Hi, I want us to build a drone that carries grass seed and spreads it over a field in flight. Rice growers here sow Italian ryegrass into the standing crop for winter fodder. No tractor can go in by then, and walking it in tramples the rice. Three co-ops have agreed to fly our first machines this autumn, so I'd rather have sound units in their hands soon than polished ones next year. After that, count on about 50 a year. It's a mid-priced machine: they compare it with hiring a contractor, not with a toy.

It carries 8 kg of seed a load. The grains are 2 to 3.5 mm and weigh about 0.4 kg a litre. They sow 50 to 60 kg a hectare and want a hectare done in half an hour, refills included, with the seed thrown over a broad strip. It should fly at least 8 minutes on a charge with a full load. Two people carry it along the bank, so keep it under 20 kg without seed. It travels in a pickup bed, where it gets a metre square and 0.9 m of height, and takes off from farm tracks 2.5 m wide. One person must be able to get it ready, fill it and change batteries without tools. Expect showers, mud, dust, a wash-down after work and some hard landings with a full load.

We have our own machine shop with sheet metal, welding and printing, and the usual outside firms for mouldings, castings, extrusions, rubber, foam, heat treatment, finishing and electronics. Tell me plainly what still has to be proved in the field.

## Design

**What a load of seed asks for**

Eight kilos at 0.4 kg/l is 20 litres. At 60 kg a hectare that makes 7.5 loads, so half an hour leaves 4 minutes a load. Ready to fly without seed I estimate 18 kg: bought units 6.9, arms 3.4, hopper 2.9, landing gear 1.7, deck and upper plate 1.2, and about 1.9 for the rest with the leads. Nothing has been weighed, so the first machine goes on the scales before it lifts a full load. I size drives, supply and landing gear for 26 kg at take-off, or 255 N. A hard landing I take as 6 g: 1,530 N.

**Six rotors on a 2.5 m track**

Four rotors would be simpler, but a four-rotor machine falls when one motor stops. With six, I can shut down the opposite rotor too. The remaining four give 4 x 78 = 312 N against 255 N, enough to come down. But neighbouring rotors turn opposite ways, and these four can't steer the heading without tilting the machine. I have the flight controller set to let it turn then, hold it level and land at once, which must be tried over an empty field.

Larger propellers would save power. Six of 30 inches with 140 mm between tips would be 2 x 902 + 762 = 2,566 mm across, wider than the track unless the machine stands turned just right on it. With 22-inch propellers it is 1.95 m.

At 70% propeller efficiency, hover takes about 1.1 N m a motor and full thrust about 2.0. The motors give 1.4 rated and 2.2 peak, direct, on two ball bearings each.

**A metal deck as the frame**

The hopper is the largest piece and could have been the frame, but plastic creeps under arms and legs. Instead a 2 mm aluminium deck carries everything. Six root blocks, 52 mm high, stand between it and an upper plate, and the hopper hangs below on ten M4 screws. The legs run up through the funnel to sockets under the deck.

Carbon plates would save 440 cm³ x 1.15 g = 0.5 kg, and carbon arm tubes of the same size 225 cm³ x 1.15 g = 0.26 kg. The 20 kg limit doesn't need that, and our own shop can laser cut and drill aluminium.

**Arms that close under thrust**

Fixed arms don't fit the pickup. Plug-in arms do, but leave six loose pieces and exposed contacts. So each arm folds down against the hopper.

Full thrust puts 78 N x 0.332 m = 26 N m on the fold. With a hinge above the tube, the latch would have to hold that. I put the pin 23 mm below the tube's axis, so thrust presses the faces together, with 26 / 0.034 = 760 N at their top edge. The lock then only resists the arm's weight, about 2 N m, and landing shocks. It is a hand-turned sleeve that wedges a tongue down on a 10 degree cone, and seven turns free it. Friction washers slow the unlocked arm with about 1.4 N m. It sinks part of the way and is pushed on by hand until its tube rests on the hopper's knee, 119 degrees down, where the washers hold it.

The tube is 28 x 1 mm. At the root it sees 78 x 488 = 38 N m, or 69 MPa. Fold halves and sleeves are 7075, turned, and the halves then milled. The pins are hardened stainless.

**A funnel with a battery bay**

Rotational moulding gives a closed HDPE funnel with one cheap mould, which suits 50 a year; blow moulding would need a dearer one. It asks for even 3 mm walls, rounded edges and draft. The walls slope 58 degrees from level, so seed runs to the neck.

The packs could sit on top, but they are 3.8 kg and belong near the centre. They lie in a bay under the deck, slide out to the tail and are held by one strap. Their plugs hang in an upright cleft behind them.

The hopper holds some 50 litres, far more than a load. Seed must therefore be weighed before filling. The flight controller lands if hover current shows an overfill.

**From the neck to the swath**

A blower could throw the seed, but needs an air duct and more power. A spinning disc needs little: 0.13 kg/s x 83.8 rad/s x 0.09² = 0.09 N m at 800 rpm, or about 0.11 with friction, against 0.15 rated.

A butterfly flap of 53 mm in a 54 mm pipe meters the flow. The servo's 1.8 N m peak gives 68 N at the flap's edge to free a caught grain. Below it a chute feeds the disc off-centre. The vanes pass 11 mm under the chute's lip, about three of the largest grains, so none should be pinched there; farther out they rise to 18 mm. Two vane angles in turn widen the fan. A guard keeps seed off the tail.

Body, drive cover, guard and disc are powder-printed nylon: four more moulds wouldn't pay at 50 a year, and printed shapes can change after the first trials.

**Legs, skids and one brace**

In a 6 g landing each leg takes 383 N. On slippery ground 156 N of that acts across it, because it leans 24 degrees. The collar where it leaves the hopper has 0.5 mm of play all round and normally only guides it. In such a landing the leg leans on the collar: 156 x 441 mm gives 69 N m and 183 MPa in the 20 x 1.5 mm tube, below the 240 MPa at which 6061-T6 yields. The collar then pushes on the hopper wall with about 490 N, which needs a drop test.

A brace joins the rear legs. Legs are welded to the skids. There the same landing bends the 20 x 3 mm skid with 383 N x 189 mm = 72 N m, or 121 MPa at its surface. Weld-softened 6061 yields from about 115, but the whole section only gives way at 876 mm³ x 115 MPa = 101 N m. So the skid should bear it, perhaps with a slight lasting bend. Foam sleeves lift the skids off the ground.

**Current, leads and water**

Two bought 6-cell, 16 Ah packs in series give 44.4 V. They can deliver 320 A. Full throttle takes about 240 A, more than the plugs' steady 150 A, so the flight controller ends such a burst after 10 s. Pulling a plug isolates the machine, and a 200 A fuse guards the main leads.

Each arm's leads cross the fold 18 mm from the pin, so folding draws 38 mm of lead from a full turn kept in the frame. The speed controllers sit in the motor pods, with the bottom plate as heat sink.

A vacuum-formed ASA cover sheds rain, but has notches for the arms. Foam gaskets, squeezed from 6 to 3.6 mm, seal the deck to the hopper.

A bare filler lid would let water in to the seed. So a foam seal lies sunk in its frame, and the lid squeezes it from 3 to 2 mm and still shuts. At an estimated 0.035 N/mm² that takes 1,200 x 0.035 = 42 N. A small pair of magnets is too weak for that, and stronger ones could disturb the compass. Two latches, turned by hand, hold the lid down instead, and two ribs under it keep it from bowing. The frame is screwed to the hopper on a bead of silicone, or water would creep in under it.

**Building and opening it up**

Arms, leg frames and spreader are built on the bench. Arms, sockets, battery tray and electronics go on the deck; the upper plate closes it; the hopper comes up from below. The legs are pushed through their collars until pointed plugs find the sockets, and one screw from above draws each home. Brace, spreader, cover and propellers follow. Four screws free the cover, and an inline plug frees the spreader's cable.

**Check against the brief**

- 8 kg a load: volume met, and thrust met on the estimate of 78 N a rotor, at 468 / 255 = 1.8 times take-off weight in short bursts.
- A hectare in 30 minutes: to be tested. At the estimated 0.13 kg/s a load runs out in 62 s, which leaves about 3 minutes to fly, refill and, after some loads, change batteries.
- Broad strip: to be tested with real seed. I expect roughly a tenth of it to leave slowly and fall in the middle.
- 8 minutes loaded: to be tested. 80% of 16 Ah at an estimated 76 A is 10 minutes.
- Under 20 kg without seed: met on the estimate of 18 kg.
- Pickup space: met. Folded it is about 0.87 x 0.75 m and 0.78 m high, within 1 x 1 x 0.9 m.
- 2.5 m track: met, 1.95 m over the blade tips.
- One person, no tools: met for sleeves, blades, filler lid, strap and plugs.
- Showers and washing: to be tested, above all at the cover's notches, the gaskets, the filler lid's seal and the bead under its frame.
- Mud and dust: not shown. The open motors, the sleeves' threads and the disc's shaft must be run in both.
- Hard landings: to be drop tested. Besides the collars, watch the skids beside their welds, the deck above the leg sockets, and the hopper's top around the rivet nuts next to the battery bay.
- 50 a year: the processes suit it and need only two simple moulds, but the shop hours for 300 arms a year have still to be added up.
- First machines this autumn: open. Moulds, changes and tests need a dated plan.
- Mid price: not costed. Parts and labour must be priced and compared with a contractor's hire.

No machine goes to the co-ops before the landing on four rotors has been flown.

design.py (build123d, millimetres) builds the pieces and their assembly, and ends with product, the parts list, where each made piece names the folder of its shop programs. Part 1 of 3:

FILE: design.py
"""Seed-spreading hexacopter: six folding arms on a hexagonal hopper, with a gate and a spinning disc under its neck. The tail is at +x."""
from functools import cache
from math import acos, asin, atan, atan2, cos, degrees, hypot, radians, sin, tan

from build123d import *


# Fasteners: every machine screw goes in with thread-locking compound.
PITCH = {3: 0.5, 4: 0.7}
CLEAR = {3: 3.4, 4: 4.5}
TAPPING_PILOT, TAPPING_CLEAR = 2.3, 3.2  # ISO 7049 ST 2.9 in plastics
PIN_D, LEAD_IN, OVERSIZE = 3, 0.5, 0.06  # oversize: of pressed bushes and of plugs
INSERT_D = {3: 4, 4: 5}  # holes for heat-set inserts
COS30 = cos(radians(30))

# Hopper: origin in the middle of its top
RIM_Z, HOPPER_R, BAND_H, TAPER_H, NECK_R = 645, 323, 110, 399, 30
HOPPER_WALL, HOPPER_EDGE = 3, 7  # corners rounded for the rotational mould
TAPER = atan((HOPPER_R - NECK_R) * COS30 / TAPER_H)
SPOUT_D, SPOUT_L = 60, 17
SPOUT_END = -BAND_H - TAPER_H - SPOUT_L
CLEFT_X, CLEFT_ANGLE, CLEFT_R = 36, 31, 12
BAY_X, BAY_W, BAY_DEPTH, BAY_R, BAY_DRAFT = -95, 164, 90, 12, 2  # battery bay, sized at its blind end
HAND_HOLE, HAND_HOLE_Y, HAND_HOLE_R = (190, 70), 147, 20  # under the deck
FILLER_X, FILLER, FILLER_R = -234, (56, 160), 12
FILLER_SCREWS = [(x, y) for x in (-22, 22) for y in (-91, 91)]
FRAME_SIZE, FRAME_T, LID_T, LID_W = (72, 198), 3, 3, 168
LID_PIN_D, LID_PIN_X, LID_PIN_Z, LID_KNUCKLE_Y, LID_GRIP_X = 2, 32.5, 5.7, 60, -20
SEAL_W, SEAL_T, SEAL_DEPTH = 3, 3, 2  # soft EPDM sponge in a recess of the frame; the lid still shuts on the frame, which sits on the hopper in a bead of silicone
SEAL_Z = FRAME_T - (SEAL_DEPTH + SEAL_T) / 2  # at its free thickness, centred between recess and lid
LID_RIB, LID_RIB_X = (3, 140, 10), 18  # two ribs under the lid keep it flat on the seal
LATCH_ARM, LATCH_W, LATCH_PLAY, LATCH_WASHER = 18, 12, 0.1, (4.3, 9, 0.8)
WALL_NUT_HEAD = 7  # flush rivet nuts, set from outside, take the collars and the filler
RIVET_NUT_D, RIVET_NUT_L, DECK_GAP, GASKET_T, GASKET_W = 6, 11, 3.6, 6, 8  # soft EPDM sponge; the nuts' heads limit the squeeze to 40%
GASKET_Z = RIM_Z + (DECK_GAP - GASKET_T) / 2  # at its free thickness, centred between hopper and deck

# Centre frame
DECK_Z, DECK_T, DECK_R, DECK_NOSE = RIM_Z + DECK_GAP, 2, 246, -196
DECK_TOP = DECK_Z + DECK_T
FRAME_H, UPPER_T, UPPER_R = 52, 2, 162
UPPER_Z = DECK_TOP + FRAME_H
UPPER_TOP = UPPER_Z + UPPER_T
RIM_BOLTS = [(204 * cos(radians(a)) - t * sin(radians(a)), 204 * sin(radians(a)) + t * cos(radians(a))) for a in (60, 120, 240, 300) for t in (-55, 55)]
BAY_BOLT_Y = 98  # two bolts carry the walls of the battery bay and keep the gaskets' inner sides shut
DECK_BOLTS = RIM_BOLTS + [(0, -BAY_BOLT_Y), (0, BAY_BOLT_Y)]
SPACERS = [(96 * cos(radians(a)), 96 * sin(radians(a))) for a in range(0, 360, 60)]
COVER_POSTS = [(x, y) for x in (-115, 115) for y in (-125, 125)]
TRAY_POSTS = [(x, y) for x in (-68, 98) for y in (-72, 72)]
BOARD_POSTS = [(54 * cos(radians(a)), 54 * sin(radians(a))) for a in (60, 120, 240, 300)]
POST_D, POST_THREAD, BOARD_POST_L, TRAY_POST_L = 7, 8, 10, 80
LEAD_HOLE_X, LEAD_HOLE_D = 138, 28
GNSS_X, RECEIVER_X, REGULATOR_X, SPREADER_SUPPLY_X, GRIP_R = -70, 66, -165, -125, 180
CURRENT_SENSOR, MAIN_LEAD_D = (116, 22), 7.5  # 6 AWG silicone
FUSE_X, FUSE_STUDS, FUSE_LUG_Z = 174, (30, 0, -28), 15  # fuse in, fuse out, return
FUSE_SCREWS = [(FUSE_X, y) for y in (-14, 14)]
PADS, PAD_SIZE, PAD_T = [(x, y) for x in (-22, 22) for y in (-13, 13)], 14, 3

# Batteries: two 6S 16 Ah packs
# They slide between the tray's guides up to its stop; the deck holds them down, and a strap between the rear posts holds them in.
# The guides leave room for packs that are 2 mm over their nominal width.
PACK, PACK_X, PACK_Y, PACK_LOOP, PACK_LOOP_Z = (190, 64, 76), 15, 32.5, (20, 44, 12), 30
TRAY_T, TRAY_BEND, TRAY_EAR, TRAY_RELIEF, GUIDE_Y, GUIDE_ENDS, GUIDE_H, TRAY_STOP_W, TRAY_STOP_H = 1.5, 1.5, 78, 3, 67, (-56, 86), 16, 100, 20
STRAP_W, STRAP_T, STRAP_Z = 20, 1.2, 50
PACK_NOSE, PACK_END = PACK_X - PACK[0] / 2, PACK_X + PACK[0] / 2
TRAY_TOP = DECK_Z - TRAY_POST_L

# Power board: origin in its middle
BOARD_T, POWER_R, OUTLET_R, AUX_X, SPREADER_OUTLET_X, MAIN_PADS, MAIN_PAD_HOLE = 1.6, 68, 43, -44, -58, [(16, 11), (16, -11)], 5.4
POWER_TOP = DECK_TOP + BOARD_POST_L + BOARD_T

# Cover: origin on the deck
COVER_R, DRUM_H, CROWN_H, COVER_WALL, COVER_DRAFT = 224, 62, 64, 1.6, 3
CROWN_NOSE, CROWN_TAIL, CROWN_W, CROWN_SLOPE, CROWN_CORNER, CROWN_EDGE = -167, 182, 204, 42, 32, 12
DRUM_CORNER, DRUM_EDGE = 10, 4
NOTCH_W, NOTCH_H, CABLE_NOTCH, CABLE_NOTCH_AT = 40, 57, 8, 68
BUTTON_Y, BUTTON_Z, BUTTON_THREAD, BUTTON_PITCH, BUTTON_D = 38, 108, 8, 0.75, 8.2
COVER_POST_L = DRUM_H - COVER_WALL

# Arms: s runs along the tube from the root block's outer face
AZIMUTHS = [30, 90, 270, 330, 150, 210]  # the last two are the red front arms; senses of rotation alternate in this order
BLADE_PHASES = [0, 54, 0, 64, -38, 0]
ROOT_R, ARM_Z, DIHEDRAL = 216, 680, 5
TUBE_D, TUBE_WALL, TUBE_SEAT, WIRE_WAY = 28, 1, 28.2, 20
BLOCK_L, BLOCK_W, BLOCK_RING, BLOCK_WEB, BLOCK_THREAD = 60, 36, 12, 3, 8
BLOCK_SCREWS = [(x, y) for x in (BLOCK_RING / 2 - BLOCK_L, -BLOCK_RING / 2) for y in (-13, 13)]
# An arm's leads run in a braided sleeve under the spring pins, whose slots face up, and cross the fold close to its pin.
# Folding draws 38 mm from a full turn in the frame, which closes from R20 to R14 and takes them back.
LOOM_D, LOOM_Z, LOOM_FOLD_Z, LOOP_R, LOOP_X = 10, -6.7, -4.8, 20, 114
WAY_CONE, WAY_EDGE, EDGE_BUSH_BORE = 2, 1, 23.6  # chamfers of the wire way: at the tube's seat and at the joint's face
TUBE_START, BLOCK_PIN_S, FOLD_S, MOTOR_S = -64, -54, 156, 488

# Fold: origin on the tube's axis in the joint's face
FOLD_D, INNER_L, INNER_SEAT, INNER_PIN, OUTER_L, OUTER_SEAT, OUTER_PIN = 34, 46, -12, -32, 56, 24, 51
KNUCKLE_Z, KNUCKLE_R, KNUCKLE_W, KNUCKLE_BACK, KNUCKLE_FLOOR, KNUCKLE_BLEND = -23, 5, 20, 8, -17.3, 4.5
FORK_GAP, LUG_W, FOLD_PIN_D, FOLD_BUSH_D, FOLD_BUSH_L = 10, 8.2, 4, 5.5, 8
BRAKE_D, BRAKE_T = 10, 1  # a washer at each side of the lug, squeezed 10%; the pair brakes the hinge with about 1.4 N m
TONGUE_Z, TONGUE_L, TONGUE_PLAY, TONGUE_R, TONGUE_TIP_R, TONGUE_ARC, WEDGE = 11.4, 18, 0.15, 18.5, 17.2, 25, 10
LOCK_PITCH, LOCK_RELIEF, LOCK_THREAD, LOCK_END_D = 1.5, 20, (23, 46), 32  # M34 x 1.5
SLEEVE_D, SLEEVE_L, SLEEVE_S, SLEEVE_BORE, SLEEVE_PLAIN = 40, 28, 11, 34.2, 15  # 3 mm of take-up lie between mouth and fork, and the wedge uses 1
DRAG_RING_D, DRAG_CORD, DRAG_GROOVE_D = 31.5, 1.5, 31.6  # a greased O-ring in the thread's relief, squeezed 13%, keeps the sleeve from shaking loose
SLEEVE_TRAVEL = OUTER_PIN - PIN_D / 2 - SLEEVE_S - SLEEVE_L  # the tube's pin is the stop
FOLD_PIN_PLAY, FOLD_PIN_HEAD, CLIP_GROOVE, FOLD_PIN_L = 0.04, (7, 1.5), (3.2, 0.65), 22.5  # groove for DIN 6799 3.2

# Motor pod: origin on the tube's axis under the motor
POD_D, POD_W, POD_H, POD_NOSE, POD_TAIL, POD_END, POD_SEAT, POD_PIN = 68, 34, 32, 45, -90, -114, -74, -102
POD_WALL, POD_ROOM_END, POD_PLATE_T, POD_THREAD = 3, -62, 1, 6
POD_SCREWS = [(x, y) for x, half in ((-68, 12), (38, 13.5)) for y in (-half, half)]
LAMP_W, LAMP_H, PHASE_HOLE_X, PHASE_HOLE_D = 20, 18, -25, 10
ESC, ESC_X = (60, 26, 12), -5
XT60, XT60_NOSE, XT60_GRIP = (16, 8), 7, 12

# Motor and propeller
MOTOR_D, MOTOR_H, MOTOR_PCD, MOTOR_SHAFT = 68, 30, 30, 8
MOTOR_SCREWS = [(MOTOR_PCD / 2 * cos(radians(a)), MOTOR_PCD / 2 * sin(radians(a))) for a in range(45, 360, 90)]
BEARING_Z = (2, 15)  # 688
PIVOT_X, HUB_SCREW_Y, YOKE_T, YOKE_GAP, YOKE_END_R, YOKE_BOSS_R, HUB_PLATE_T = 19, 9, 6, 6.5, 8, 7, 2
EYE_R, EYE_T, WASHER_T, WASHER_D, PIVOT_D = 10, 5, 0.8, 12, 6  # each blade swings on a clamped steel sleeve
BLADE_SECTIONS = [(16, 18, 0, 4.2, 0), (32, 25, 7, 4.4, 0), (55, 43, 18, 4.4, 0), (80, 50, 18, 4, 0.5), (130, 44, 13, 3.2, 2), (190, 33, 10, 2.4, 4), (240, 22, 8, 1.6, 6), (260, 9, 7, 1, 7)]  # place, chord, twist, thickness, rise
AEROFOIL = [(0.5, 0), (0.42, 0.3), (0.2, 0.5), (-0.15, 0.36), (-0.5, 0)]
BLADE_FOLD = 180 - degrees(atan2(HUB_SCREW_Y, PIVOT_X) + asin((EYE_R + YOKE_BOSS_R) / hypot(PIVOT_X, HUB_SCREW_Y)))

# Landing gear
LEG_D, LEG_X, LEG_L, LEG_EAR, SPLAY = 20, 65, 668, 4, 24
LEG_WALL, SKID_WALL, BRACE_WALL = 1.5, 3, 1  # the skid bears 6 g at full load in the soft metal beside its welds
SKID_Y, SKID_L, FOAM_D, FOAM_L, FOAM_BORE, FOAM_END, FOAM_BEVEL = 420, 660, 32, 155, 18, 332, 3
SKID_Z = FOAM_D / 2
SOCKET_D, SOCKET_BORE, SOCKET_DEPTH, SOCKET_SCREW_X, SOCKET_THREAD = 28, 20.3, 28, 8, 8
# A leg's pointed plug finds the socket, and one screw from above draws it home. The collar only guides the leg, so the hopper's shrinkage sets nothing.
SOCKET_MOUTH, SOCKET_WEB, LEG_SCREW_ROOM = 2, 4, 7.6
LEG_PLUG_D, LEG_PLUG_SHANK, LEG_PLUG_RIM, LEG_PLUG_NOSE, LEG_PLUG_TIP, LEG_PLUG_THREAD = LEG_D - 2 * LEG_WALL - 0.2, 18, 2, 10, 11, 14
LEG_RUN = (DECK_Z - SKID_Z) / cos(radians(SPLAY))
SOCKET_Y = SKID_Y - LEG_RUN * sin(radians(SPLAY))
COLLAR_PLATE, COLLAR_T, COLLAR_D, COLLAR_WALL, COLLAR_L = (58, 46), 3, 25, 2, 34
COLLAR_SCREWS = [(x, y) for x in (-23, 23) for y in (-13, 13)]
LEG_HOLE_D, LEG_SLOT, CRUSH_D = 30, (29.5, 21), 6
BRACE_Z, SADDLE_D, SADDLE_SEAT, SADDLE_L, SADDLE_PIN, SADDLE_PIN_L = 154, 27, 26, 54, 42, 26
BRACE_UP = (BRACE_Z - SKID_Z) / cos(radians(SPLAY))
BRACE_Y = SKID_Y - BRACE_UP * sin(radians(SPLAY))

# Spreader: origin on the pipe's axis, on top of its plate
SPREADER_Z, PLATE_D, PLATE_T, DISC_X = 70, 202, 3, -54
PIPE_D, PIPE_BORE, PIPE_H, PIPE_PLAY = 66, 54, 64, 0.5
PIPE_SEAT = RIM_Z + SPOUT_END - SPREADER_Z
SPOUT_SCREW_Z, SPOUT_SCREW_ANGLES = 57, (0, 90, 270)
GATE_Z, GATE_SEAT_D, GATE_BOSS_X, GATE_END, FLAP_D, FLAP_T, FLAP_SCREW_X = 38, 10, -34.5, 30.5, 53, 1.5, 15  # the shaft runs in the nylon, its far seat is blind
GATE_SHAFT_D, GATE_SEAL_X, GATE_SEAL, GATE_GROOVE = GATE_SEAT_D - 0.3, -32, (7.5, 1.5), (7.4, 2)  # an O-ring keeps the dust out of the drive box
SPLINE_X, SPLINE_D, SPLINE_ROOT, SPLINE_L, SPLINE_TEETH = -74, 5.9, 5.4, 4, 25  # 25-tooth servo spline
HORN_D, HORN_L, HORN_PINS, GATE_FLANGE_T, GATE_RECESS = 20, 5.5, (-7, 7), 3, (6.5, 2)  # two pins in the shaft's flange enter the servo's splined horn
GATE_FLANGE_X = SPLINE_X + HORN_L
# Under the gate a chute lands the seed 38 from the disc's axis and 18 degrees past the tail, and passes 0.13 kg/s at most.
CHUTE, CHUTE_WALL = [(26, 0, 0, PIPE_BORE / 2, PIPE_BORE / 2), (-2, -10, -6, 17, 21), (-13, -18, -12, 16, 20)], 1.5  # z, x, y and half axes
BULKHEAD_X, BULKHEAD_T, BULKHEAD_W, SERVO_Z = -84, 7, 44, 28
SERVO_SCREWS = [(y, SERVO_Z + z) for y in (-5, 5) for z in (-24, 24)]  # standard servo, 48 x 10
SENSOR_Y, SENSOR_Z, SENSOR_D = -13, 44, 6
BOX_NOSE, BOX_TAIL, BOX_W, BOX_H, BOX_WALL, BOX_SCREW_Y = -130, -26, 68, 60, 2, 16
BOX_PLAY, LIP_T, LIP_H = 0.4, 1.2, 2  # a lip on plate and pipe stands inside the drive cover, and carries a bead of silicone
GROMMET_Y, GROMMET_Z, GROMMET_HOLE = -19, 26, 9
CONTROL_SIZE, CONTROL_X, CONTROL_Y, CONTROL_Z = (38, 50), -105, 16, 29
CONTROL_HOLES = [(x, y) for x in (-15.5, 15.5) for y in (-21.5, 21.5)]
CONTROL_PLUGS = {"deck": (6.5, 15.6), "disc": (-9.7, 15.6), "gate": (-0.6, 8.5), "sensor": (-12.5, 8.5)}
DISC_MOTOR_D, DISC_MOTOR_H, DISC_STATOR_D, DISC_STATOR_H = 37.5, 26.5, 31, 12  # 3112 outrunner
DISC_MOTOR_SCREWS = [(12.5 * cos(radians(a)), 12.5 * sin(radians(a))) for a in range(45, 360, 90)]
GUARD_R, GUARD_T, GUARD_H, GUARD_ENDS, GUARD_SCREW_ANGLES, GUARD_SCREW_Z = PLATE_D / 2, 3, 32, (50, 73), (-7, 7), -17
DISC_D, DISC_H, DISC_Z, VANES, VANE_T, DISC_SHAFT, DISC_FLAT = 180, 28, -36, 8, 2.5, 5, 2
DISC_HUB_R, DISC_RECESS, DISC_SET_Z, SHAFT_BOSS_D, SHAFT_GAP = 9, 3, 24, 12, 0.4  # the hub slings dust off a narrow gap round the shaft
# The disc turns clockwise from above. Its vanes lead by two angles in turn, which centres the fan on the nose and widens it to both sides.
VANE_LEADS, VANE_LEAD_R, VANE_START, VANE_H, VANE_TIP_H = (10, 35), 36, 16, 18, 16
# The vanes run low under the chute, so that no grain is caught against its lip, and rise to full height outside it.
CHUTE_GAP, VANE_RISE_R = 11, (62, 70)
VANE_LOW_H = CHUTE[-1][0] - CHUTE_GAP - DISC_Z

UP = (Align.CENTER, Align.CENTER, Align.MIN)
DOWN = (Align.CENTER, Align.CENTER, Align.MAX)


# Places

def facing(point, z_dir, x_dir=None):
    return Location(Plane(point, x_dir=x_dir, z_dir=z_dir))


def way(place, direction=(0, 0, 1)):
    """A direction of that place, in the product's frame."""
    return (place * Pos(direction)).position - place.position


def spot(place, *point):
    return (place * Pos(*point)).position


FLIP, ALONG_X, ALONG_Y = Rot(180, 0, 0), Rot(0, 90, 0), Rot(-90, 0, 0)
TUBE_AXIS = Pos(0, 0, ARM_Z - DECK_TOP) * Rot(0, -DIHEDRAL, 0)  # in the root block
BLOCKS = [Rot(0, 0, a) * Pos(ROOT_R, 0, DECK_TOP) for a in AZIMUTHS]
ARMS = [block * TUBE_AXIS for block in BLOCKS]
FOLDS = [arm * Pos(FOLD_S, 0, 0) for arm in ARMS]
PODS = [arm * Pos(MOTOR_S, 0, 0) for arm in ARMS]
MOTORS = [pod * Pos(0, 0, POD_H / 2) for pod in PODS]
HUBS = [motor * Pos(0, 0, MOTOR_H) * Rot(0, 0, phase) for motor, phase in zip(MOTORS, BLADE_PHASES)]
PIVOTS = [[hub * Rot(0, 0, a) * Pos(PIVOT_X, 0, YOKE_T) for a in (0, 180)] for hub in HUBS]
OUTLETS = [Rot(0, 0, a) * Pos(OUTLET_R, 0, POWER_TOP) for a in AZIMUTHS]
OUTLET_PINS = [[tuple(spot(outlet, 1, y, 0))[:2] for y in (-3.6, 3.6)] for outlet in OUTLETS]  # XT60PW
SIDES = [Rot(0, 0, 0), Rot(0, 0, 180)]
LEGS = [side * Pos(x, -SKID_Y, SKID_Z) * Rot(-SPLAY, 0, 0) for side in SIDES for x in (LEG_X, -LEG_X)]
SADDLES = [Pos(LEG_X, -BRACE_Y, BRACE_Z), Pos(LEG_X, BRACE_Y, BRACE_Z) * Rot(0, 0, 180)]
SADDLE_FACE = Rot(-90 - SPLAY, 0, 0)  # square to the leg, into the saddle
HOPPER, SPREADER, FILLER_AT = Pos(0, 0, RIM_Z), Pos(0, 0, SPREADER_Z), Pos(FILLER_X, 0, RIM_Z) * Rot(0, 0, 180)
# The latches turn on the two filler places next to the cover; shut, their arms lie over the lid
LATCHES = [FILLER_AT * Pos(x, y, FRAME_T + LATCH_WASHER[2]) * Rot(0, 0, turn) for (x, y), turn in zip(FILLER_SCREWS, (90, -90))]
CONTROL_AT = facing((CONTROL_X, CONTROL_Y, CONTROL_Z), (0, 1, 0), (-1, 0, 0))
SPOUT_SCREWS = [Rot(0, 0, a) * Pos(PIPE_D / 2, 0, SPOUT_SCREW_Z) * ALONG_X for a in SPOUT_SCREW_ANGLES]
GUARD_SCREWS = [Rot(0, 0, a) * Pos(GUARD_R, 0, GUARD_SCREW_Z) * ALONG_X for a in GUARD_SCREW_ANGLES]
DISC_SET = Pos(DISC_HUB_R, 0, DISC_SET_Z) * ALONG_X  # in the disc, over the shaft's flat
BUTTON_AT = Pos(CROWN_TAIL - (BUTTON_Z - DRUM_H) * tan(radians(COVER_DRAFT)), BUTTON_Y, BUTTON_Z) * Rot(0, 90 - COVER_DRAFT, 0)


def wall_crossing(leg):
    """Where a leg's axis leaves the funnel: z out of the wall, x level."""
    a = radians(60 if leg.position.X > 0 else 120) * (1 if leg.position.Y > 0 else -1)
    normal = Vector(cos(a) * cos(TAPER), sin(a) * cos(TAPER), -sin(TAPER))
    knee = Vector(HOPPER_R * COS30 * cos(a), HOPPER_R * COS30 * sin(a), RIM_Z - BAND_H)
    return facing(leg.position + way(leg) * ((knee - leg.position).dot(normal) / way(leg).dot(normal)), normal, (-sin(a), cos(a), 0))


WALLS = [wall_crossing(leg) for leg in LEGS]
LEG_IN_WALL = way(WALLS[0].inverse() * LEGS[0])
COLLAR_MITRE = degrees(acos(-LEG_IN_WALL.Z))
COLLAR_UP = (WALLS[0].position - LEGS[0].position).length + COLLAR_T / LEG_IN_WALL.Z  # along the leg, to the plate's outer face
WALL_IN_LEG = way(LEGS[0].inverse() * WALLS[0])
COLLAR_CLOCK = degrees(atan2(WALL_IN_LEG.Y, WALL_IN_LEG.X))


def leg_at_depth(z):
    return LEG_IN_WALL.X * z / LEG_IN_WALL.Z, LEG_IN_WALL.Y * z / LEG_IN_WALL.Z


def on_wall(k, z):
    """A plate's middle plane at z above the wall; on every second leg the plate is turned over."""
    return WALLS[k] * Pos(0, 0, z) * Rot(0, 180 * (k % 2), 0)


LEG_HOLES = [wall * Pos(x * (-1) ** k, y, 0) for k, wall in enumerate(WALLS) for x, y in [leg_at_depth(-HOPPER_WALL / 2)]]
WALL_NUTS = [*(wall * Pos(x, y) for wall in WALLS for x, y in COLLAR_SCREWS), *(FILLER_AT * Pos(x, y) for x, y in FILLER_SCREWS)]


def fold_range():
    """Folded, the outer tube leans on the rounded knee of the hopper's corner."""
    pin = spot(FOLDS[0], 0, 0, KNUCKLE_Z)
    inward, down = hypot(pin.X, pin.Y) - HOPPER_R + HOPPER_EDGE / COS30, pin.Z - RIM_Z + BAND_H - HOPPER_EDGE * tan(TAPER / 2)
    return 90 + DIHEDRAL + degrees(atan2(inward, down) - asin((HOPPER_EDGE + TUBE_D / 2 + KNUCKLE_Z) / hypot(inward, down)))


def lid_range():
    """Open, the lid hangs forward over the hopper's rounded edge."""
    out, down = HOPPER_R * COS30 - HOPPER_EDGE + FILLER_X - LID_PIN_X, LID_PIN_Z + HOPPER_EDGE
    return 180 + degrees(atan2(down, out) - asin((HOPPER_EDGE + FRAME_T + LID_T - LID_PIN_Z) / hypot(out, down)))


def latch_range():
    """From shut, a latch's round end reaches the cover one way, and the front root block's face the other way."""
    cover, block = -LATCHES[0].position.X - COVER_R * COS30, (BLOCKS[4].inverse() * LATCHES[0]).position.X
    back, on = [degrees(asin((gap - LATCH_W / 2) / LATCH_ARM)) for gap in (cover, block)]
    return -back, 360 - AZIMUTHS[4] + on


# Features

def sink(d, depth):
    Cylinder(d / 2, depth, align=DOWN, mode=Mode.SUBTRACT)


def pilot_depth(d, depth):
    return depth + 3 * PITCH[d]


def tapped(d, depth):
    sink(d, depth)
    sink(d - PITCH[d], pilot_depth(d, depth))


def lead_in(d, size=LEAD_IN):
    Cone(d / 2, d / 2 + size, size, align=DOWN, mode=Mode.SUBTRACT)


def countersunk(d):
    """For an ISO 10642 head that lies flush."""
    Cone(d / 2, 1.12 * d, 0.62 * d, align=DOWN, mode=Mode.SUBTRACT)


def holes(places, d):
    with Locations(*places):
        Circle(d / 2, mode=Mode.SUBTRACT)


def turned(profile):
    """A solid of revolution about z from (radius, z) corners."""
    with BuildPart() as part:
        with BuildSketch(Plane.XZ):
            Polygon(*profile, align=None)
        revolve(axis=Axis.Z)
    return part.part


def tube(d, wall, length, cross_holes=()):
    """Along z from 0; a cross hole is (z, diameter, angle from x)."""
    with BuildPart() as part:
        with BuildSketch():
            Circle(d / 2)
            Circle(d / 2 - wall, mode=Mode.SUBTRACT)
        extrude(amount=length)
        for z, size, angle in cross_holes:
            with Locations(Pos(0, 0, z) * Rot(0, 0, angle) * ALONG_X):
                Hole(size / 2, d)
    return part.part


# Hopper

@cache
def hopper_form(inset=0, spout_end=SPOUT_END):
    """The hopper's outside, or with an inset its room."""
    apothem, knee, neck = HOPPER_R * COS30 - inset, inset * tan(TAPER / 2) - BAND_H, -BAND_H - TAPER_H - 5
    half = radians(CLEFT_ANGLE)
    apex = CLEFT_X - inset / sin(half)
    with BuildPart() as form:
        for z, a in ((neck, apothem - (knee - neck) * tan(TAPER)), (knee, apothem), (-inset, apothem)):
            with BuildSketch(Plane.XY.offset(z)):
                RegularPolygon(a / COS30, 6, rotation=30)
        loft(ruled=True)
        with BuildSketch() as cleft:
            Polygon((apex, 0), (apex + HOPPER_R, -HOPPER_R * tan(half)), (apex + HOPPER_R, HOPPER_R * tan(half)), align=None)
            fillet(cleft.vertices().sort_by(Axis.X)[0], CLEFT_R + inset)
        extrude(amount=neck, mode=Mode.SUBTRACT)
        with BuildPart(mode=Mode.SUBTRACT) as bay:
            for x in (0, 2 * HOPPER_R):
                spread = inset + x * tan(radians(BAY_DRAFT))
                with BuildSketch(Plane.YZ.offset(BAY_X - inset + x)):
                    Rectangle(BAY_W + 2 * spread, 2 * (BAY_DEPTH + spread))
            loft(ruled=True)
            fillet([e for e in bay.edges() if e.center().Z < BAY_DEPTH / 2 and e.center().X < HOPPER_R], BAY_R + inset)
        sides = {}
        for face in form.faces():
            for edge in face.edges():
                sides.setdefault(edge, []).append(face.normal_at(edge @ 0.5))
        fillet([edge for edge, (a, b) in sides.items() if a.get_angle(b) > 5 and edge.center().Z > neck + 1], HOPPER_EDGE - inset)
        with Locations((0, 0, spout_end)):
            Cylinder(SPOUT_D / 2 - inset, neck + 20 - spout_end, align=UP)
    return form.part


def make_hopper():
    with BuildPart() as hopper:
        add(hopper_form())
        add(hopper_form(HOPPER_WALL, SPOUT_END - 1), mode=Mode.SUBTRACT)
        with BuildSketch():
            with Locations((0, -HAND_HOLE_Y), (0, HAND_HOLE_Y)):
                RectangleRounded(*HAND_HOLE, HAND_HOLE_R)
            with Locations((FILLER_X, 0)):
                RectangleRounded(*FILLER, FILLER_R)
            with Locations(*DECK_BOLTS):
                Circle(RIVET_NUT_D / 2)
        extrude(amount=-HOPPER_WALL - 1, mode=Mode.SUBTRACT)
        with Locations(*[HOPPER.inverse() * place for place in LEG_HOLES]):
            Hole(LEG_HOLE_D / 2, HOPPER_WALL + 1)
        with Locations(*[HOPPER.inverse() * place for place in WALL_NUTS]):
            sink(RIVET_NUT_D, HOPPER_WALL + 1)
            lead_in(RIVET_NUT_D, (WALL_NUT_HEAD - RIVET_NUT_D) / 2)
        with Locations(*[HOPPER.inverse() * SPREADER * place for place in SPOUT_SCREWS]):
            sink(INSERT_D[3], 8)
    return hopper.part


def make_filler_frame():
    with BuildPart() as frame:
        with BuildSketch():
            RectangleRounded(*FRAME_SIZE, 8)
            holes(FILLER_SCREWS, CLEAR[4])
        extrude(amount=FRAME_T)
        with BuildSketch():
            RectangleRounded(FILLER[0] - 1, FILLER[1] - 1, FILLER_R)
        extrude(amount=-6)
        with BuildSketch():
            RectangleRounded(FILLER[0] - 2 * SEAL_W, FILLER[1] - 2 * SEAL_W, FILLER_R - SEAL_W)
        extrude(amount=6, both=True, mode=Mode.SUBTRACT)
        with BuildSketch(Plane.XY.offset(FRAME_T)):  # recess for the seal
            RectangleRounded(*FILLER, FILLER_R)
        extrude(amount=-SEAL_DEPTH, mode=Mode.SUBTRACT)
        with Locations(*[Pos(LID_PIN_X, side * LID_KNUCKLE_Y + y, LID_PIN_Z) * ALONG_Y for side in (-1, 1) for y in (-7, 7)]):
            Cylinder(2.5, 5)
            Box(5, LID_PIN_Z - 1, 5, align=(Align.CENTER, Align.MIN, Align.CENTER))
            Hole(LID_PIN_D / 2 + 0.1, 3)
    return frame.part


def make_lid_seal():
    with BuildPart() as seal:
        with BuildSketch():
            RectangleRounded(*FILLER, FILLER_R)
            RectangleRounded(FILLER[0] - 2 * SEAL_W, FILLER[1] - 2 * SEAL_W, FILLER_R - SEAL_W, mode=Mode.SUBTRACT)
        extrude(amount=SEAL_T)
    return seal.part


def make_filler_lid():
    with BuildPart() as lid:
        with BuildSketch(Plane.XY.offset(FRAME_T)) as outline:
            with Locations((-3.5, 0)):
                RectangleRounded(FRAME_SIZE[0] - 7, LID_W, 6)
        extrude(amount=LID_T)
        with BuildSketch(Plane.XY.offset(FRAME_T + LID_T)):
            with Locations((LID_GRIP_X, 0)):
                SlotOverall(36, 4, rotation=90)  # finger grip
        extrude(amount=7)
        with Locations(*[Pos(LID_PIN_X, side * LID_KNUCKLE_Y, LID_PIN_Z) * ALONG_Y for side in (-1, 1)]):
            Cylinder(2.4, 8.4)
            Box(5, 2.2, 8.4, align=(Align.MAX, Align.MIN, Align.CENTER))
            Hole(LID_PIN_D / 2 + 0.15, 5)
        with Locations((-LID_RIB_X, 0, FRAME_T), (LID_RIB_X, 0, FRAME_T)):
            Box(*LID_RIB, align=DOWN)
    return lid.part


def make_lid_latch():
    """Origin on its pivot; the arm runs along +x. It turns on a sleeve and under a wave washer like the blades'."""
    height, foot = WASHER_T + EYE_T, LID_T + LATCH_PLAY - LATCH_WASHER[2]
    with BuildPart() as latch:
        Cylinder(LATCH_W / 2, height, align=UP)
        with BuildSketch(Plane.XY.offset(foot)):
            with Locations((LATCH_ARM / 2, 0)):
                SlotCenterToCenter(LATCH_ARM, LATCH_W)
        extrude(amount=height - foot)
        with Locations((LATCH_ARM - 2, 0, height)):
            Box(12, 3, 8, align=UP)  # finger grip
        Hole(PIVOT_D / 2 + 0.1)
    return latch.part


def make_deck_gasket():
    with BuildPart() as gasket:
        with BuildSketch():
            RectangleRounded(HAND_HOLE[0] + 2 * GASKET_W, HAND_HOLE[1] + 2 * GASKET_W, HAND_HOLE_R + GASKET_W)
            RectangleRounded(*HAND_HOLE, HAND_HOLE_R, mode=Mode.SUBTRACT)
        extrude(amount=GASKET_T)
    return gasket.part



BLOCK_HOLES = [spot(block, x, y, -DECK_TOP) for block in BLOCKS for x, y in BLOCK_SCREWS]
SOCKET_HOLES = [spot(side, x + dx, -SOCKET_Y, 0) for side in SIDES for x in (LEG_X, -LEG_X) for dx in (-SOCKET_SCREW_X, SOCKET_SCREW_X)]


def leg_screw_ways(z, thickness, d):
    """Slots on the legs' axes, in a plate whose underside is at z."""
    y = SKID_Y - (z + thickness / 2 - SKID_Z) * tan(radians(SPLAY))
    with GridLocations(2 * LEG_X, 2 * y, 2, 2):
        SlotOverall(d / cos(radians(SPLAY)) + thickness * tan(radians(SPLAY)), d, rotation=90, mode=Mode.SUBTRACT)


def make_deck():
    with BuildPart() as deck:
        with BuildSketch() as outline:
            RegularPolygon(DECK_R, 6, rotation=30)
            with Locations((DECK_NOSE, 0)):
                Rectangle(DECK_R, FRAME_SIZE[1] + 4, align=(Align.MAX, Align.CENTER), mode=Mode.SUBTRACT)
            fillet(outline.vertices(), 6)
            holes(DECK_BOLTS + BLOCK_HOLES + SOCKET_HOLES, CLEAR[4])
            holes(SPACERS + COVER_POSTS + TRAY_POSTS + BOARD_POSTS + FUSE_SCREWS, CLEAR[3])
            holes([(LEAD_HOLE_X, 0)], LEAD_HOLE_D)
            leg_screw_ways(DECK_Z, DECK_T, LEG_SCREW_ROOM)
        extrude(amount=DECK_T)
    return deck.part


def make_upper_plate():
    with BuildSketch() as window:
        Polygon((56, -12), (112, -30), (112, 30), (56, 12), align=None)
        fillet(window.vertices(), 8)
    with BuildPart() as plate:
        with BuildSketch() as outline:
            RegularPolygon(UPPER_R, 6, rotation=30)
            with PolarLocations(0, 6, 30):
                Rectangle(ROOT_R, BLOCK_W + 2, align=(Align.MIN, Align.CENTER))
            fillet([v for v in outline.vertices() if hypot(v.X, v.Y) < UPPER_R], 30)
            fillet([v for v in outline.vertices() if hypot(v.X, v.Y) > ROOT_R], 3)
            with PolarLocations(0, 6, 30):
                add(window.sketch, mode=Mode.SUBTRACT)
            holes(BLOCK_HOLES, CLEAR[4])
            holes(SPACERS + [(GNSS_X, 0)], CLEAR[3])
            leg_screw_ways(UPPER_Z, UPPER_T, LEG_SCREW_ROOM + 1)
        extrude(amount=UPPER_T)
    return plate.part


def post(length):
    """Tapped M3 at both ends, or right through if it is short."""
    with BuildPart() as part:
        Cylinder(POST_D / 2, length, align=UP)
        chamfer(part.edges().filter_by(GeomType.CIRCLE), 0.3)
        with Locations(Pos(0, 0, length), FLIP):
            tapped(3, POST_THREAD)
    return part.part


def make_spacer():
    return post(FRAME_H)


def make_cover_post():
    return post(COVER_POST_L)


def make_tray_post():
    return post(TRAY_POST_L)


def make_board_post():
    return post(BOARD_POST_L)


# Where each of the tray's bends begins, y pointing outward; then the flange's length and height
TRAY_FLANGES = [*((Pos(sum(GUIDE_ENDS) / 2, 0) * side * Pos(0, GUIDE_Y - TRAY_BEND), GUIDE_ENDS[1] - GUIDE_ENDS[0], GUIDE_H) for side in SIDES),
                (Pos(PACK_NOSE + TRAY_BEND, 0) * Rot(0, 0, 90), TRAY_STOP_W, TRAY_STOP_H)]


def tray_floor():
    with BuildSketch() as floor:
        with Locations((PACK_END, 0)):
            RectangleRounded(PACK[0] - TRAY_BEND, 2 * TRAY_EAR, 6, align=(Align.MAX, Align.CENTER))
        for place, length, _ in TRAY_FLANGES:
            with Locations(place):
                Rectangle(length + 2 * TRAY_RELIEF, TRAY_EAR, align=(Align.CENTER, Align.MIN), mode=Mode.SUBTRACT)
                with GridLocations(length + TRAY_RELIEF, 0, 2, 1):
                    Circle(TRAY_RELIEF / 2, mode=Mode.SUBTRACT)
        with Locations((PACK_X, 0)):
            with GridLocations(56, 2 * PACK_Y, 3, 2):
                RectangleRounded(44, 42, 8, mode=Mode.SUBTRACT)
        holes(TRAY_POSTS, CLEAR[3])
    return floor.sketch


def tray_flange(length, height):
    outside = TRAY_BEND + TRAY_T
    with BuildPart() as flange:
        with BuildSketch(Plane.YZ):
            with Locations((0, outside)):
                Circle(outside)
                Circle(TRAY_BEND, mode=Mode.SUBTRACT)
                Rectangle(outside, outside, align=(Align.MIN, Align.MAX), mode=Mode.INTERSECT)
            with Locations((TRAY_BEND, outside)):
                Rectangle(TRAY_T, height - outside, align=(Align.MIN, Align.MIN))
        extrude(amount=length / 2, both=True)
    return flange.part


def make_battery_tray():
    with BuildPart() as tray:
        extrude(tray_floor(), amount=TRAY_T)
        for place, length, height in TRAY_FLANGES:
            with Locations(place):
                add(tray_flange(length, height))
    return tray.part


def make_foam_pad():
    with BuildPart() as pad:
        with BuildSketch():
            RectangleRounded(PAD_SIZE, PAD_SIZE, 2)
        extrude(amount=PAD_T)
    return pad.part


def make_power_board():
    with BuildPart() as board:
        with BuildSketch():
            RegularPolygon(POWER_R, 6)
            holes(BOARD_POSTS, 3.2)
            holes(MAIN_PADS, MAIN_PAD_HOLE)
            holes([pin for pair in OUTLET_PINS for pin in pair], 2.7)
        extrude(amount=BOARD_T)
    return board.part


# Cover

@cache
def cover_form(inset=0, below=0):
    """The cover's outside, or with an inset the tool that it is formed on."""
    draft, slope, top = tan(radians(COVER_DRAFT)), radians(CROWN_SLOPE), DRUM_H + CROWN_H - inset
    with BuildPart() as crown:
        for z in (DRUM_H - 4, top):
            lean = (z - DRUM_H) * draft + inset
            nose, tail = CROWN_NOSE + (z - DRUM_H) * tan(slope) + inset / cos(slope), CROWN_TAIL - lean
            with BuildSketch(Plane.XY.offset(z)):
                with Locations(((nose + tail) / 2, 0)):
                    RectangleRounded(tail - nose, CROWN_W - 2 * lean, CROWN_CORNER - lean)
        loft(ruled=True)
        fillet(crown.edges().group_by(Axis.Z)[-1], CROWN_EDGE - inset)
    with BuildPart() as form:
        with BuildSketch(Plane.XY.offset(-below)) as base:
            RegularPolygon(COVER_R + (below * draft - inset) / COS30, 6, rotation=30)
            fillet(base.vertices(), DRUM_CORNER - inset + below * draft)
        extrude(amount=DRUM_H - inset + below, taper=COVER_DRAFT)
        fillet(form.edges().group_by(Axis.Z)[-1], DRUM_EDGE - inset)
        add(crown.part)
        foot = form.faces().filter_by(Plane.XY).sort_by(Axis.Z)[1].inner_wires()[0]
        fillet(foot.edges(), 1 + inset)
    return form.part


NOTCHES = [(Rot(0, 0, a) * Pos(COVER_R, 0, 0), NOTCH_W, NOTCH_H) for a in AZIMUTHS] + [(Rot(0, 0, 300) * Pos(COVER_R * COS30, CABLE_NOTCH_AT, 0), CABLE_NOTCH, CABLE_NOTCH)]


def make_cover():
    with BuildPart() as cover:
        add(cover_form())
        add(cover_form(COVER_WALL, 1), mode=Mode.SUBTRACT)
        for place, width, height in NOTCHES:
            with Locations(place):
                Box(50, width, height, align=UP, mode=Mode.SUBTRACT)
        with Locations(*[(x, y, DRUM_H) for x, y in COVER_POSTS]):
            Hole(CLEAR[3] / 2, 2 * COVER_WALL)
        with Locations(BUTTON_AT):
            Hole(BUTTON_D / 2, 2 * COVER_WALL)
    return cover.part


# Arms

def make_root_block():
    with BuildPart() as block:
        with BuildSketch(Plane.XZ):
            with Locations((-BLOCK_L / 2, FRAME_H / 2)):
                Rectangle(BLOCK_L, FRAME_H)
                RectangleRounded(BLOCK_L - 2 * BLOCK_RING, FRAME_H - 2 * BLOCK_WEB, 6, mode=Mode.SUBTRACT)
        extrude(amount=BLOCK_W / 2, both=True)
        with Locations(TUBE_AXIS * ALONG_X):
            Hole(TUBE_SEAT / 2, 2 * BLOCK_L)
        with Locations(TUBE_AXIS * ALONG_X * Pos(0, 0, -1.3)):
            Cone(TUBE_SEAT / 2, TUBE_SEAT / 2 + 3, 3, align=UP, mode=Mode.SUBTRACT)
        with Locations(TUBE_AXIS * Pos(BLOCK_PIN_S, 0, 0) * ALONG_Y):
            Hole(PIN_D / 2, BLOCK_W)
        with Locations(*[end for x, y in BLOCK_SCREWS for end in (Pos(x, y, FRAME_H), Pos(x, y, 0) * FLIP)]):
            tapped(4, BLOCK_THREAD)
    return block.part


INNER_TUBE_L, OUTER_TUBE_L = FOLD_S + INNER_SEAT - TUBE_START, MOTOR_S + POD_SEAT - FOLD_S - OUTER_SEAT
INNER_TUBE_HOLES = [(s - TUBE_START, PIN_D, 90) for s in (BLOCK_PIN_S, FOLD_S + INNER_PIN)]
OUTER_TUBE_HOLES = [(s - FOLD_S - OUTER_SEAT, PIN_D, 90) for s in (FOLD_S + OUTER_PIN, MOTOR_S + POD_PIN)]


def make_inner_tube():
    return tube(TUBE_D, TUBE_WALL, INNER_TUBE_L, INNER_TUBE_HOLES)


def make_outer_tube():
    return tube(TUBE_D, TUBE_WALL, OUTER_TUBE_L, OUTER_TUBE_HOLES)


KNUCKLE_FACET = KNUCKLE_R * (1 - tan(radians(22.5)))


def wedge_r(s):
    """The cone on which the sleeve draws the tongue down."""
    return TONGUE_TIP_R + (TONGUE_L - s) * tan(radians(WEDGE))


def wedge_s(r):
    return TONGUE_L - (r - TONGUE_TIP_R) / tan(radians(WEDGE))


def tongue_section():
    flank = TONGUE_ARC + degrees(acos(FOLD_D / 2 / TONGUE_R))
    with BuildSketch() as section:
        with BuildLine():
            crown = CenterArc((0, 0), TONGUE_R, 90 - TONGUE_ARC, 2 * TONGUE_ARC)
            Polyline(crown @ 1, *[(side * FOLD_D / 2 * sin(radians(flank)), FOLD_D / 2 * cos(radians(flank))) for side in (-1, 1)], crown @ 0)
        make_face()
    return section.sketch


def head_section():
    with BuildSketch() as section:
        Circle(FOLD_D / 2)
        Rectangle(KNUCKLE_W, KNUCKLE_R - KNUCKLE_Z, align=(Align.CENTER, Align.MAX))
        fillet([v for v in section.vertices() if KNUCKLE_Z < v.Y < -1], KNUCKLE_BLEND)
    return section.sketch


def fold_head(side):
    """The part of a fold half that carries the knuckle, on that side (1 or -1) of the joint's face."""
    with BuildPart() as head:
        extrude(Plane.YZ * head_section(), amount=side * KNUCKLE_BACK)
        with BuildSketch(Plane.XZ) as nose:
            with Locations((-side * KNUCKLE_R / 2, KNUCKLE_Z)):
                Rectangle(KNUCKLE_R, 2 * KNUCKLE_R)
            chamfer([v for v in nose.vertices() if abs(v.X) > 1], KNUCKLE_FACET)
        extrude(amount=KNUCKLE_W / 2, both=True)
    return head.part


def tube_socket(depth, length):
    """The tube's seat, and the wire way on to the joint's face with both its rims chamfered."""
    sink(WIRE_WAY, length)
    sink(TUBE_SEAT, depth)
    lead_in(TUBE_SEAT)
    with Locations((0, 0, -depth)):
        lead_in(WIRE_WAY, WAY_CONE)
    with Locations(Pos(0, 0, -length) * FLIP):
        lead_in(WIRE_WAY, WAY_EDGE)


def make_fold_inner():
    with BuildPart() as half:
        with Locations(ALONG_X):
            Cylinder(FOLD_D / 2, INNER_L, align=DOWN)
        chamfer(half.edges().sort_by(Axis.X)[0], 1)
        add(fold_head(-1))
        extrude(Plane.YZ * tongue_section(), amount=KNUCKLE_BACK, dir=(-1, 0, 0))
        with BuildPart():
            extrude(Plane.YZ * tongue_section(), amount=TONGUE_L, dir=(1, 0, 0))
            split(bisect_by=Plane.XY.offset(TONGUE_Z))
            with Locations(ALONG_X):
                Cone(wedge_r(0), TONGUE_TIP_R, TONGUE_L, align=UP, mode=Mode.INTERSECT)
        with Locations(*[(0, side * (LUG_W + KNUCKLE_W) / 2, KNUCKLE_FLOOR) for side in (-1, 1)]):
            Box(3 * KNUCKLE_BACK, KNUCKLE_W, 3 * KNUCKLE_R, align=DOWN, mode=Mode.SUBTRACT)
        with Locations(Pos(-INNER_L, 0, 0) * Rot(0, -90, 0)):
            tube_socket(INNER_L + INNER_SEAT, INNER_L)
        with Locations(Pos(0, 0, KNUCKLE_Z) * ALONG_Y):
            Hole(FOLD_BUSH_D / 2, KNUCKLE_W)
        with Locations(Pos(INNER_PIN, 0, 0) * ALONG_Y):
            Hole(PIN_D / 2, FOLD_D)
    return half.part


def make_fold_outer():
    r, end, groove, (first, last) = FOLD_D / 2, LOCK_END_D / 2, DRAG_GROOVE_D / 2, LOCK_THREAD
    with BuildPart() as half:
        with BuildSketch(Plane.XY):
            Polygon((0, 0), (OUTER_L, 0), (OUTER_L, end - 0.3), (OUTER_L - 0.3, end), (last, end), (last - 1, r), (first, r), (first, groove), (LOCK_RELIEF, groove), (LOCK_RELIEF, r), (0, r), align=None)
        revolve(axis=Axis.X)
        add(fold_head(1))
        with Locations((0, 0, TONGUE_Z - TONGUE_PLAY)):
            Box(TONGUE_L + 0.5, FOLD_D, r, align=(Align.MIN, Align.CENTER, Align.MIN), mode=Mode.SUBTRACT)
        with Locations((0, 0, KNUCKLE_FLOOR)):
            Box(3 * KNUCKLE_BACK, FORK_GAP, 3 * KNUCKLE_R, align=DOWN, mode=Mode.SUBTRACT)
        with Locations(Pos(OUTER_L, 0, 0) * ALONG_X):
            tube_socket(OUTER_L - OUTER_SEAT, OUTER_L)
        with Locations(Pos(0, 0, KNUCKLE_Z) * ALONG_Y):
            Hole(FOLD_PIN_D / 2, KNUCKLE_W)
        with Locations(Pos(OUTER_PIN, 0, 0) * ALONG_Y):
            Hole(PIN_D / 2, FOLD_D)
    return half.part


def make_lock_sleeve():
    """Knurled; its conical mouth, at z = 0, wedges the tongue onto the outer half."""
    r, bore, thread = SLEEVE_D / 2, SLEEVE_BORE / 2, FOLD_D / 2
    return turned([(wedge_r(SLEEVE_S), 0), (r - 0.3, 0), (r, 0.3), (r, SLEEVE_L - 1), (r - 1, SLEEVE_L), (thread, SLEEVE_L), (thread, SLEEVE_PLAIN), (bore, SLEEVE_PLAIN), (bore, wedge_s(bore) - SLEEVE_S)])


def make_fold_pin():
    r, (head_d, head_h), (groove_d, groove_w), grip = (FOLD_PIN_D - FOLD_PIN_PLAY) / 2, FOLD_PIN_HEAD, CLIP_GROOVE, KNUCKLE_W + 0.1
    return turned([(0, -head_h), (head_d / 2, -head_h), (head_d / 2, 0), (r, 0), (r, grip), (groove_d / 2, grip), (groove_d / 2, grip + groove_w), (r, grip + groove_w), (r, FOLD_PIN_L - 0.3), (r - 0.3, FOLD_PIN_L), (0, FOLD_PIN_L)])


def pod_outline(inset, tail, nose):
    with BuildSketch() as outline:
        Circle(POD_D / 2 - inset)
        with Locations(((tail + nose) / 2, 0)):
            Rectangle(nose - tail, POD_W - 2 * inset)
        fillet([v for v in outline.vertices() if abs(hypot(v.X, v.Y) - POD_D / 2 + inset) < 0.01 and abs(v.Y) > 1], 8)
        fillet(outline.vertices().group_by(Axis.X)[0 if inset else -1], 6 if inset else 2)
    return outline.sketch


def make_pod():
    with BuildPart() as pod:
        extrude(pod_outline(0, POD_TAIL, POD_NOSE), amount=POD_H / 2, both=True)
        with Locations(Pos(POD_END, 0, 0) * ALONG_X):
            Cylinder(POD_H / 2, POD_TAIL - POD_END, align=UP)
        extrude(Pos(0, 0, -POD_H / 2) * pod_outline(POD_WALL, POD_ROOM_END, 0), amount=POD_H - POD_WALL, mode=Mode.SUBTRACT)
        with Locations((0, 0, -POD_H / 2)):
            Box(POD_D, LAMP_W, LAMP_H, align=(Align.MIN, Align.CENTER, Align.MIN), mode=Mode.SUBTRACT)
        with Locations(Pos(POD_END, 0, 0) * Rot(0, -90, 0)):
            sink(WIRE_WAY, POD_ROOM_END - POD_END + 3)
            sink(TUBE_SEAT, POD_SEAT - POD_END)
            lead_in(TUBE_SEAT)
        with Locations(Pos(POD_PIN, 0, 0) * ALONG_Y):
            Hole(PIN_D / 2, POD_H)
        with Locations((0, 0, POD_H / 2)):
            with Locations(*MOTOR_SCREWS):
                sink(CLEAR[4], POD_WALL)
            with Locations((PHASE_HOLE_X, 0)):
                sink(PHASE_HOLE_D, POD_WALL)
        with Locations(*[Pos(x, y, -POD_H / 2) * FLIP for x, y in POD_SCREWS]):
            tapped(3, POD_THREAD)
    return pod.part

def make_pod_plate():
    with BuildPart() as plate:
        with BuildSketch():
            add(pod_outline(0, POD_SEAT, POD_NOSE))
            holes(POD_SCREWS, CLEAR[3])
        extrude(amount=POD_PLATE_T)
    return plate.part


def hub_outline():
    with BuildSketch() as outline:
        Polygon((PIVOT_X, 0), (0, HUB_SCREW_Y), (-PIVOT_X, 0), (0, -HUB_SCREW_Y), align=None)
        offset(amount=YOKE_END_R)
    return outline.sketch


def make_yoke():
    with BuildPart() as yoke:
        extrude(hub_outline(), amount=YOKE_T)
        with BuildSketch():
            SlotCenterToCenter(2 * HUB_SCREW_Y, 2 * YOKE_BOSS_R, rotation=90)
        extrude(amount=YOKE_T + YOKE_GAP)
        Hole(MOTOR_SHAFT / 2)
        with Locations((0, -HUB_SCREW_Y), (0, HUB_SCREW_Y)):
            Hole(CLEAR[3] / 2)
        with Locations((-PIVOT_X, 0), (PIVOT_X, 0)):
            Hole(2)
    return yoke.part


def make_hub_plate():
    with BuildPart() as plate:
        with BuildSketch():
            add(hub_outline())
            holes([(0, -HUB_SCREW_Y), (0, HUB_SCREW_Y)], CLEAR[3])
            holes([(-PIVOT_X, 0), (PIVOT_X, 0)], 4.3)
        extrude(amount=HUB_PLATE_T)
    return plate.part


@cache
def make_ccw_blade():
    """Its pivot at the origin; the leading edge toward +y."""
    with BuildPart() as blade:
        for x, chord, twist, thick, rise in BLADE_SECTIONS:
            with BuildSketch(Plane.YZ.offset(x)):
                with BuildLine():
                    place = Pos(0, rise) * Rot(0, 0, twist) * Pos(-0.12 * chord if twist else 0, 0)
                    for side in (1, -1):
                        Spline(*[spot(place, u * chord, side * v * thick) for u, v in AEROFOIL])
                make_face()
        loft()
        with BuildSketch():
            Circle(EYE_R)
            Rectangle(2 * EYE_R, 2 * EYE_R, align=(Align.MIN, Align.CENTER))
        extrude(amount=EYE_T / 2, both=True)
        Hole(PIVOT_D / 2 + 0.05, EYE_T)
    return blade.part


def make_cw_blade():
    with BuildPart() as blade:
        mirror(make_ccw_blade(), Plane.XZ)
    return blade.part


# The bought motor

def make_motor_base():
    with BuildPart() as base:
        add(turned([(8, 0), (33, 0), (33, 4), (19, 4), (19, 7), (11, 7), (11, 20), (8, 20), (8, 15), (7, 15), (7, 7), (8, 7)]))
        with Locations(*MOTOR_SCREWS):
            Hole(2, 7)
        with Locations((PHASE_HOLE_X, 0)):
            Hole(PHASE_HOLE_D / 2, 4)
    return base.part


def make_motor_stator():
    with BuildPart() as stator:
        with BuildSketch(Plane.XY.offset(8)):
            Circle(29)
            Circle(11, mode=Mode.SUBTRACT)
            with PolarLocations(25, 24):
                Rectangle(12, 1.4, mode=Mode.SUBTRACT)
        extrude(amount=12)
    return stator.part


def make_motor_bearing():
    return turned([(4.02, 0), (5.3, 0), (5.3, 0.4), (6.9, 0.4), (6.9, 0), (8, 0), (8, 5), (6.9, 5), (6.9, 4.6), (5.3, 4.6), (5.3, 5), (4.02, 5)])


def make_motor_bell():
    r, s = MOTOR_D / 2, MOTOR_SHAFT / 2 - 0.01
    with BuildPart() as bell:
        add(turned([(0, 0.7), (5.2, 0.7), (5.2, 1.95), (s, 1.95), (s, 20.05), (5.2, 20.05), (5.2, 21), (14, 21), (14, 27), (r - 1.5, 26), (r - 1.5, 20), (29.5, 20), (29.5, 8), (r - 1.5, 8), (r - 1.5, 5),
                    (r, 5), (r, MOTOR_H - 2), (r - 2, MOTOR_H), (s, MOTOR_H), (s, MOTOR_H + 3), (0, MOTOR_H + 3)]))
        with BuildSketch(Plane.XY.offset(MOTOR_H)):
            with PolarLocations(24, 6, 30):
                SlotOverall(16, 9, rotation=90)
        extrude(amount=-5, mode=Mode.SUBTRACT)
        with Locations((0, -HUB_SCREW_Y, MOTOR_H), (0, HUB_SCREW_Y, MOTOR_H)):
            sink(3, 9)
    return bell.part


def make_lamp():
    with BuildPart() as lamp:
        with Locations((POD_NOSE, 0, -POD_H / 2)):
            Box(14, LAMP_W - 0.2, LAMP_H, align=(Align.MAX, Align.CENTER, Align.MIN))
        with BuildSketch(Plane.YZ.offset(POD_NOSE)):
            with Locations((0, -5)):
                RectangleRounded(26, 13, 4)
        extrude(amount=5, taper=10)
    return lamp.part


# Landing gear

REAR_LEG_HOLES = [(BRACE_UP, CRUSH_D + 0.1, 90)]
BRACE_L = 2 * (BRACE_Y - SADDLE_SEAT)
BRACE_HOLES = [(z, PIN_D, 90) for z in (SADDLE_PIN - SADDLE_SEAT, BRACE_L - SADDLE_PIN + SADDLE_SEAT)]


def coped_leg(cross_holes=()):
    """Along z from the skid's axis, coped to sit on the skid; its open top vents the weld."""
    with BuildPart() as leg:
        add(tube(LEG_D, LEG_WALL, LEG_L, cross_holes))
        Cylinder(LEG_D, LEG_EAR, align=UP, mode=Mode.SUBTRACT)
        with Locations(ALONG_X):
            Hole(LEG_D / 2, LEG_D)
    return leg.part


def make_front_leg():
    return coped_leg()


def make_rear_leg():
    return coped_leg(REAR_LEG_HOLES)


def make_leg_plug():
    """Origin on its shoulder."""
    r = LEG_PLUG_D / 2
    with BuildPart() as leg_plug:
        add(turned([(0, -LEG_PLUG_SHANK), (r - LEAD_IN, -LEG_PLUG_SHANK), (r, LEAD_IN - LEG_PLUG_SHANK), (r, 0), (LEG_D / 2, 0), (LEG_D / 2, LEG_PLUG_RIM), (LEG_PLUG_TIP / 2, LEG_PLUG_NOSE), (0, LEG_PLUG_NOSE)]))
        with Locations((0, 0, LEG_PLUG_NOSE)):
            tapped(4, LEG_PLUG_THREAD)
    return leg_plug.part


def make_skid():
    return tube(LEG_D, SKID_WALL, SKID_L)


def make_skid_sleeve():
    with BuildPart() as sleeve:
        Cylinder(FOAM_D / 2, FOAM_L, align=UP)
        chamfer(sleeve.edges().filter_by(GeomType.CIRCLE), FOAM_BEVEL)
        Hole(FOAM_BORE / 2)
    return sleeve.part


def make_brace():
    return tube(LEG_D, BRACE_WALL, BRACE_L, BRACE_HOLES)


SOCKET_FLOOR = LEG_L + LEG_PLUG_NOSE - LEG_RUN
SOCKET_FACE = Rot(SPLAY, 0, 0)


def make_leg_socket():
    """On the leg's axis, its slanted face through the origin."""
    with BuildPart() as socket:
        with Locations((0, 0, SOCKET_FLOOR - SOCKET_DEPTH)):
            Cylinder(SOCKET_D / 2, 2 * SOCKET_DEPTH, align=UP)
        chamfer(socket.edges().sort_by(Axis.Z)[0], LEAD_IN)
        split(bisect_by=Plane(SOCKET_FACE), keep=Keep.BOTTOM)
        with Locations(Pos(0, 0, SOCKET_FLOOR - SOCKET_DEPTH) * FLIP):
            sink(SOCKET_BORE, SOCKET_DEPTH)
            lead_in(SOCKET_BORE, SOCKET_MOUTH)
        Hole(CLEAR[4] / 2)
        with Locations(Pos(0, 0, SOCKET_FLOOR + SOCKET_WEB) * FLIP):
            sink(LEG_SCREW_ROOM, SOCKET_DEPTH)
        with Locations(*[SOCKET_FACE * Pos(x, 0, 0) for x in (-SOCKET_SCREW_X, SOCKET_SCREW_X)]):
            tapped(4, SOCKET_THREAD)
    return socket.part


def make_collar_plate():
    """About its middle plane; the leg passes it aslant."""
    with BuildPart() as plate:
        with BuildSketch():
            RectangleRounded(*COLLAR_PLATE, 5)
            with Locations(leg_at_depth(COLLAR_T / 2)):
                SlotOverall(*LEG_SLOT, rotation=degrees(atan2(LEG_IN_WALL.Y, LEG_IN_WALL.X)), mode=Mode.SUBTRACT)
            holes(COLLAR_SCREWS, CLEAR[4])
        extrude(amount=COLLAR_T / 2, both=True)
    return plate.part


def make_collar_sleeve():
    """Down z from its mitre, which falls toward +x."""
    with BuildPart() as sleeve:
        with Locations((0, 0, -COLLAR_L)):
            add(tube(COLLAR_D, COLLAR_WALL, 2 * COLLAR_L))
        split(bisect_by=Plane(Rot(0, COLLAR_MITRE, 0)), keep=Keep.BOTTOM)
    return sleeve.part


def make_brace_saddle():
    """Origin where the axes of leg and brace meet; the brace runs along +y."""
    with BuildPart() as saddle:
        with BuildSketch(Plane(SADDLE_FACE).offset(3)):
            Ellipse(SADDLE_D / 2, 24)
        with BuildSketch(Plane(ALONG_Y).offset(SADDLE_SEAT + 6)):
            Circle(SADDLE_D / 2)
        loft(ruled=True)
        with Locations(Pos(0, SADDLE_L, 0) * ALONG_Y):
            Cylinder(SADDLE_D / 2, SADDLE_L - SADDLE_SEAT - 6, align=DOWN)
        with Locations((0, SADDLE_PIN, 0)):
            Hole(PIN_D / 2 + 0.15)
        with Locations(Pos(0, SADDLE_L, 0) * ALONG_Y):
            sink(LEG_D + 0.4, SADDLE_L - SADDLE_SEAT)
            lead_in(LEG_D + 0.4)
        with Locations(Rot(-SPLAY, 0, 0)):
            Hole(LEG_D / 2, 40)
        with Locations(SADDLE_FACE * FLIP):
            sink(CRUSH_D + 0.4, LEG_D / 2)
            sink(INSERT_D[4], LEG_D)
    return saddle.part


# Spreader

def drive_box(inset):
    with BuildPart() as box:
        with BuildSketch():
            with Locations(((BOX_NOSE + BOX_TAIL) / 2, 0)):
                RectangleRounded(BOX_TAIL - BOX_NOSE - 2 * inset, BOX_W - 2 * inset, 6 - inset)
        extrude(amount=BOX_H - inset)
        fillet(box.edges().group_by(Axis.Z)[-1], 4 - inset)
    return box.part


def chute(rows, wall=0):
    with BuildPart() as form:
        for z, x, y, half_x, half_y in rows:
            with BuildSketch(Plane.XY.offset(z)):
                with Locations((x, y)):
                    Ellipse(half_y + wall, half_x + wall, rotation=90)
        loft(ruled=True)
    return form.part
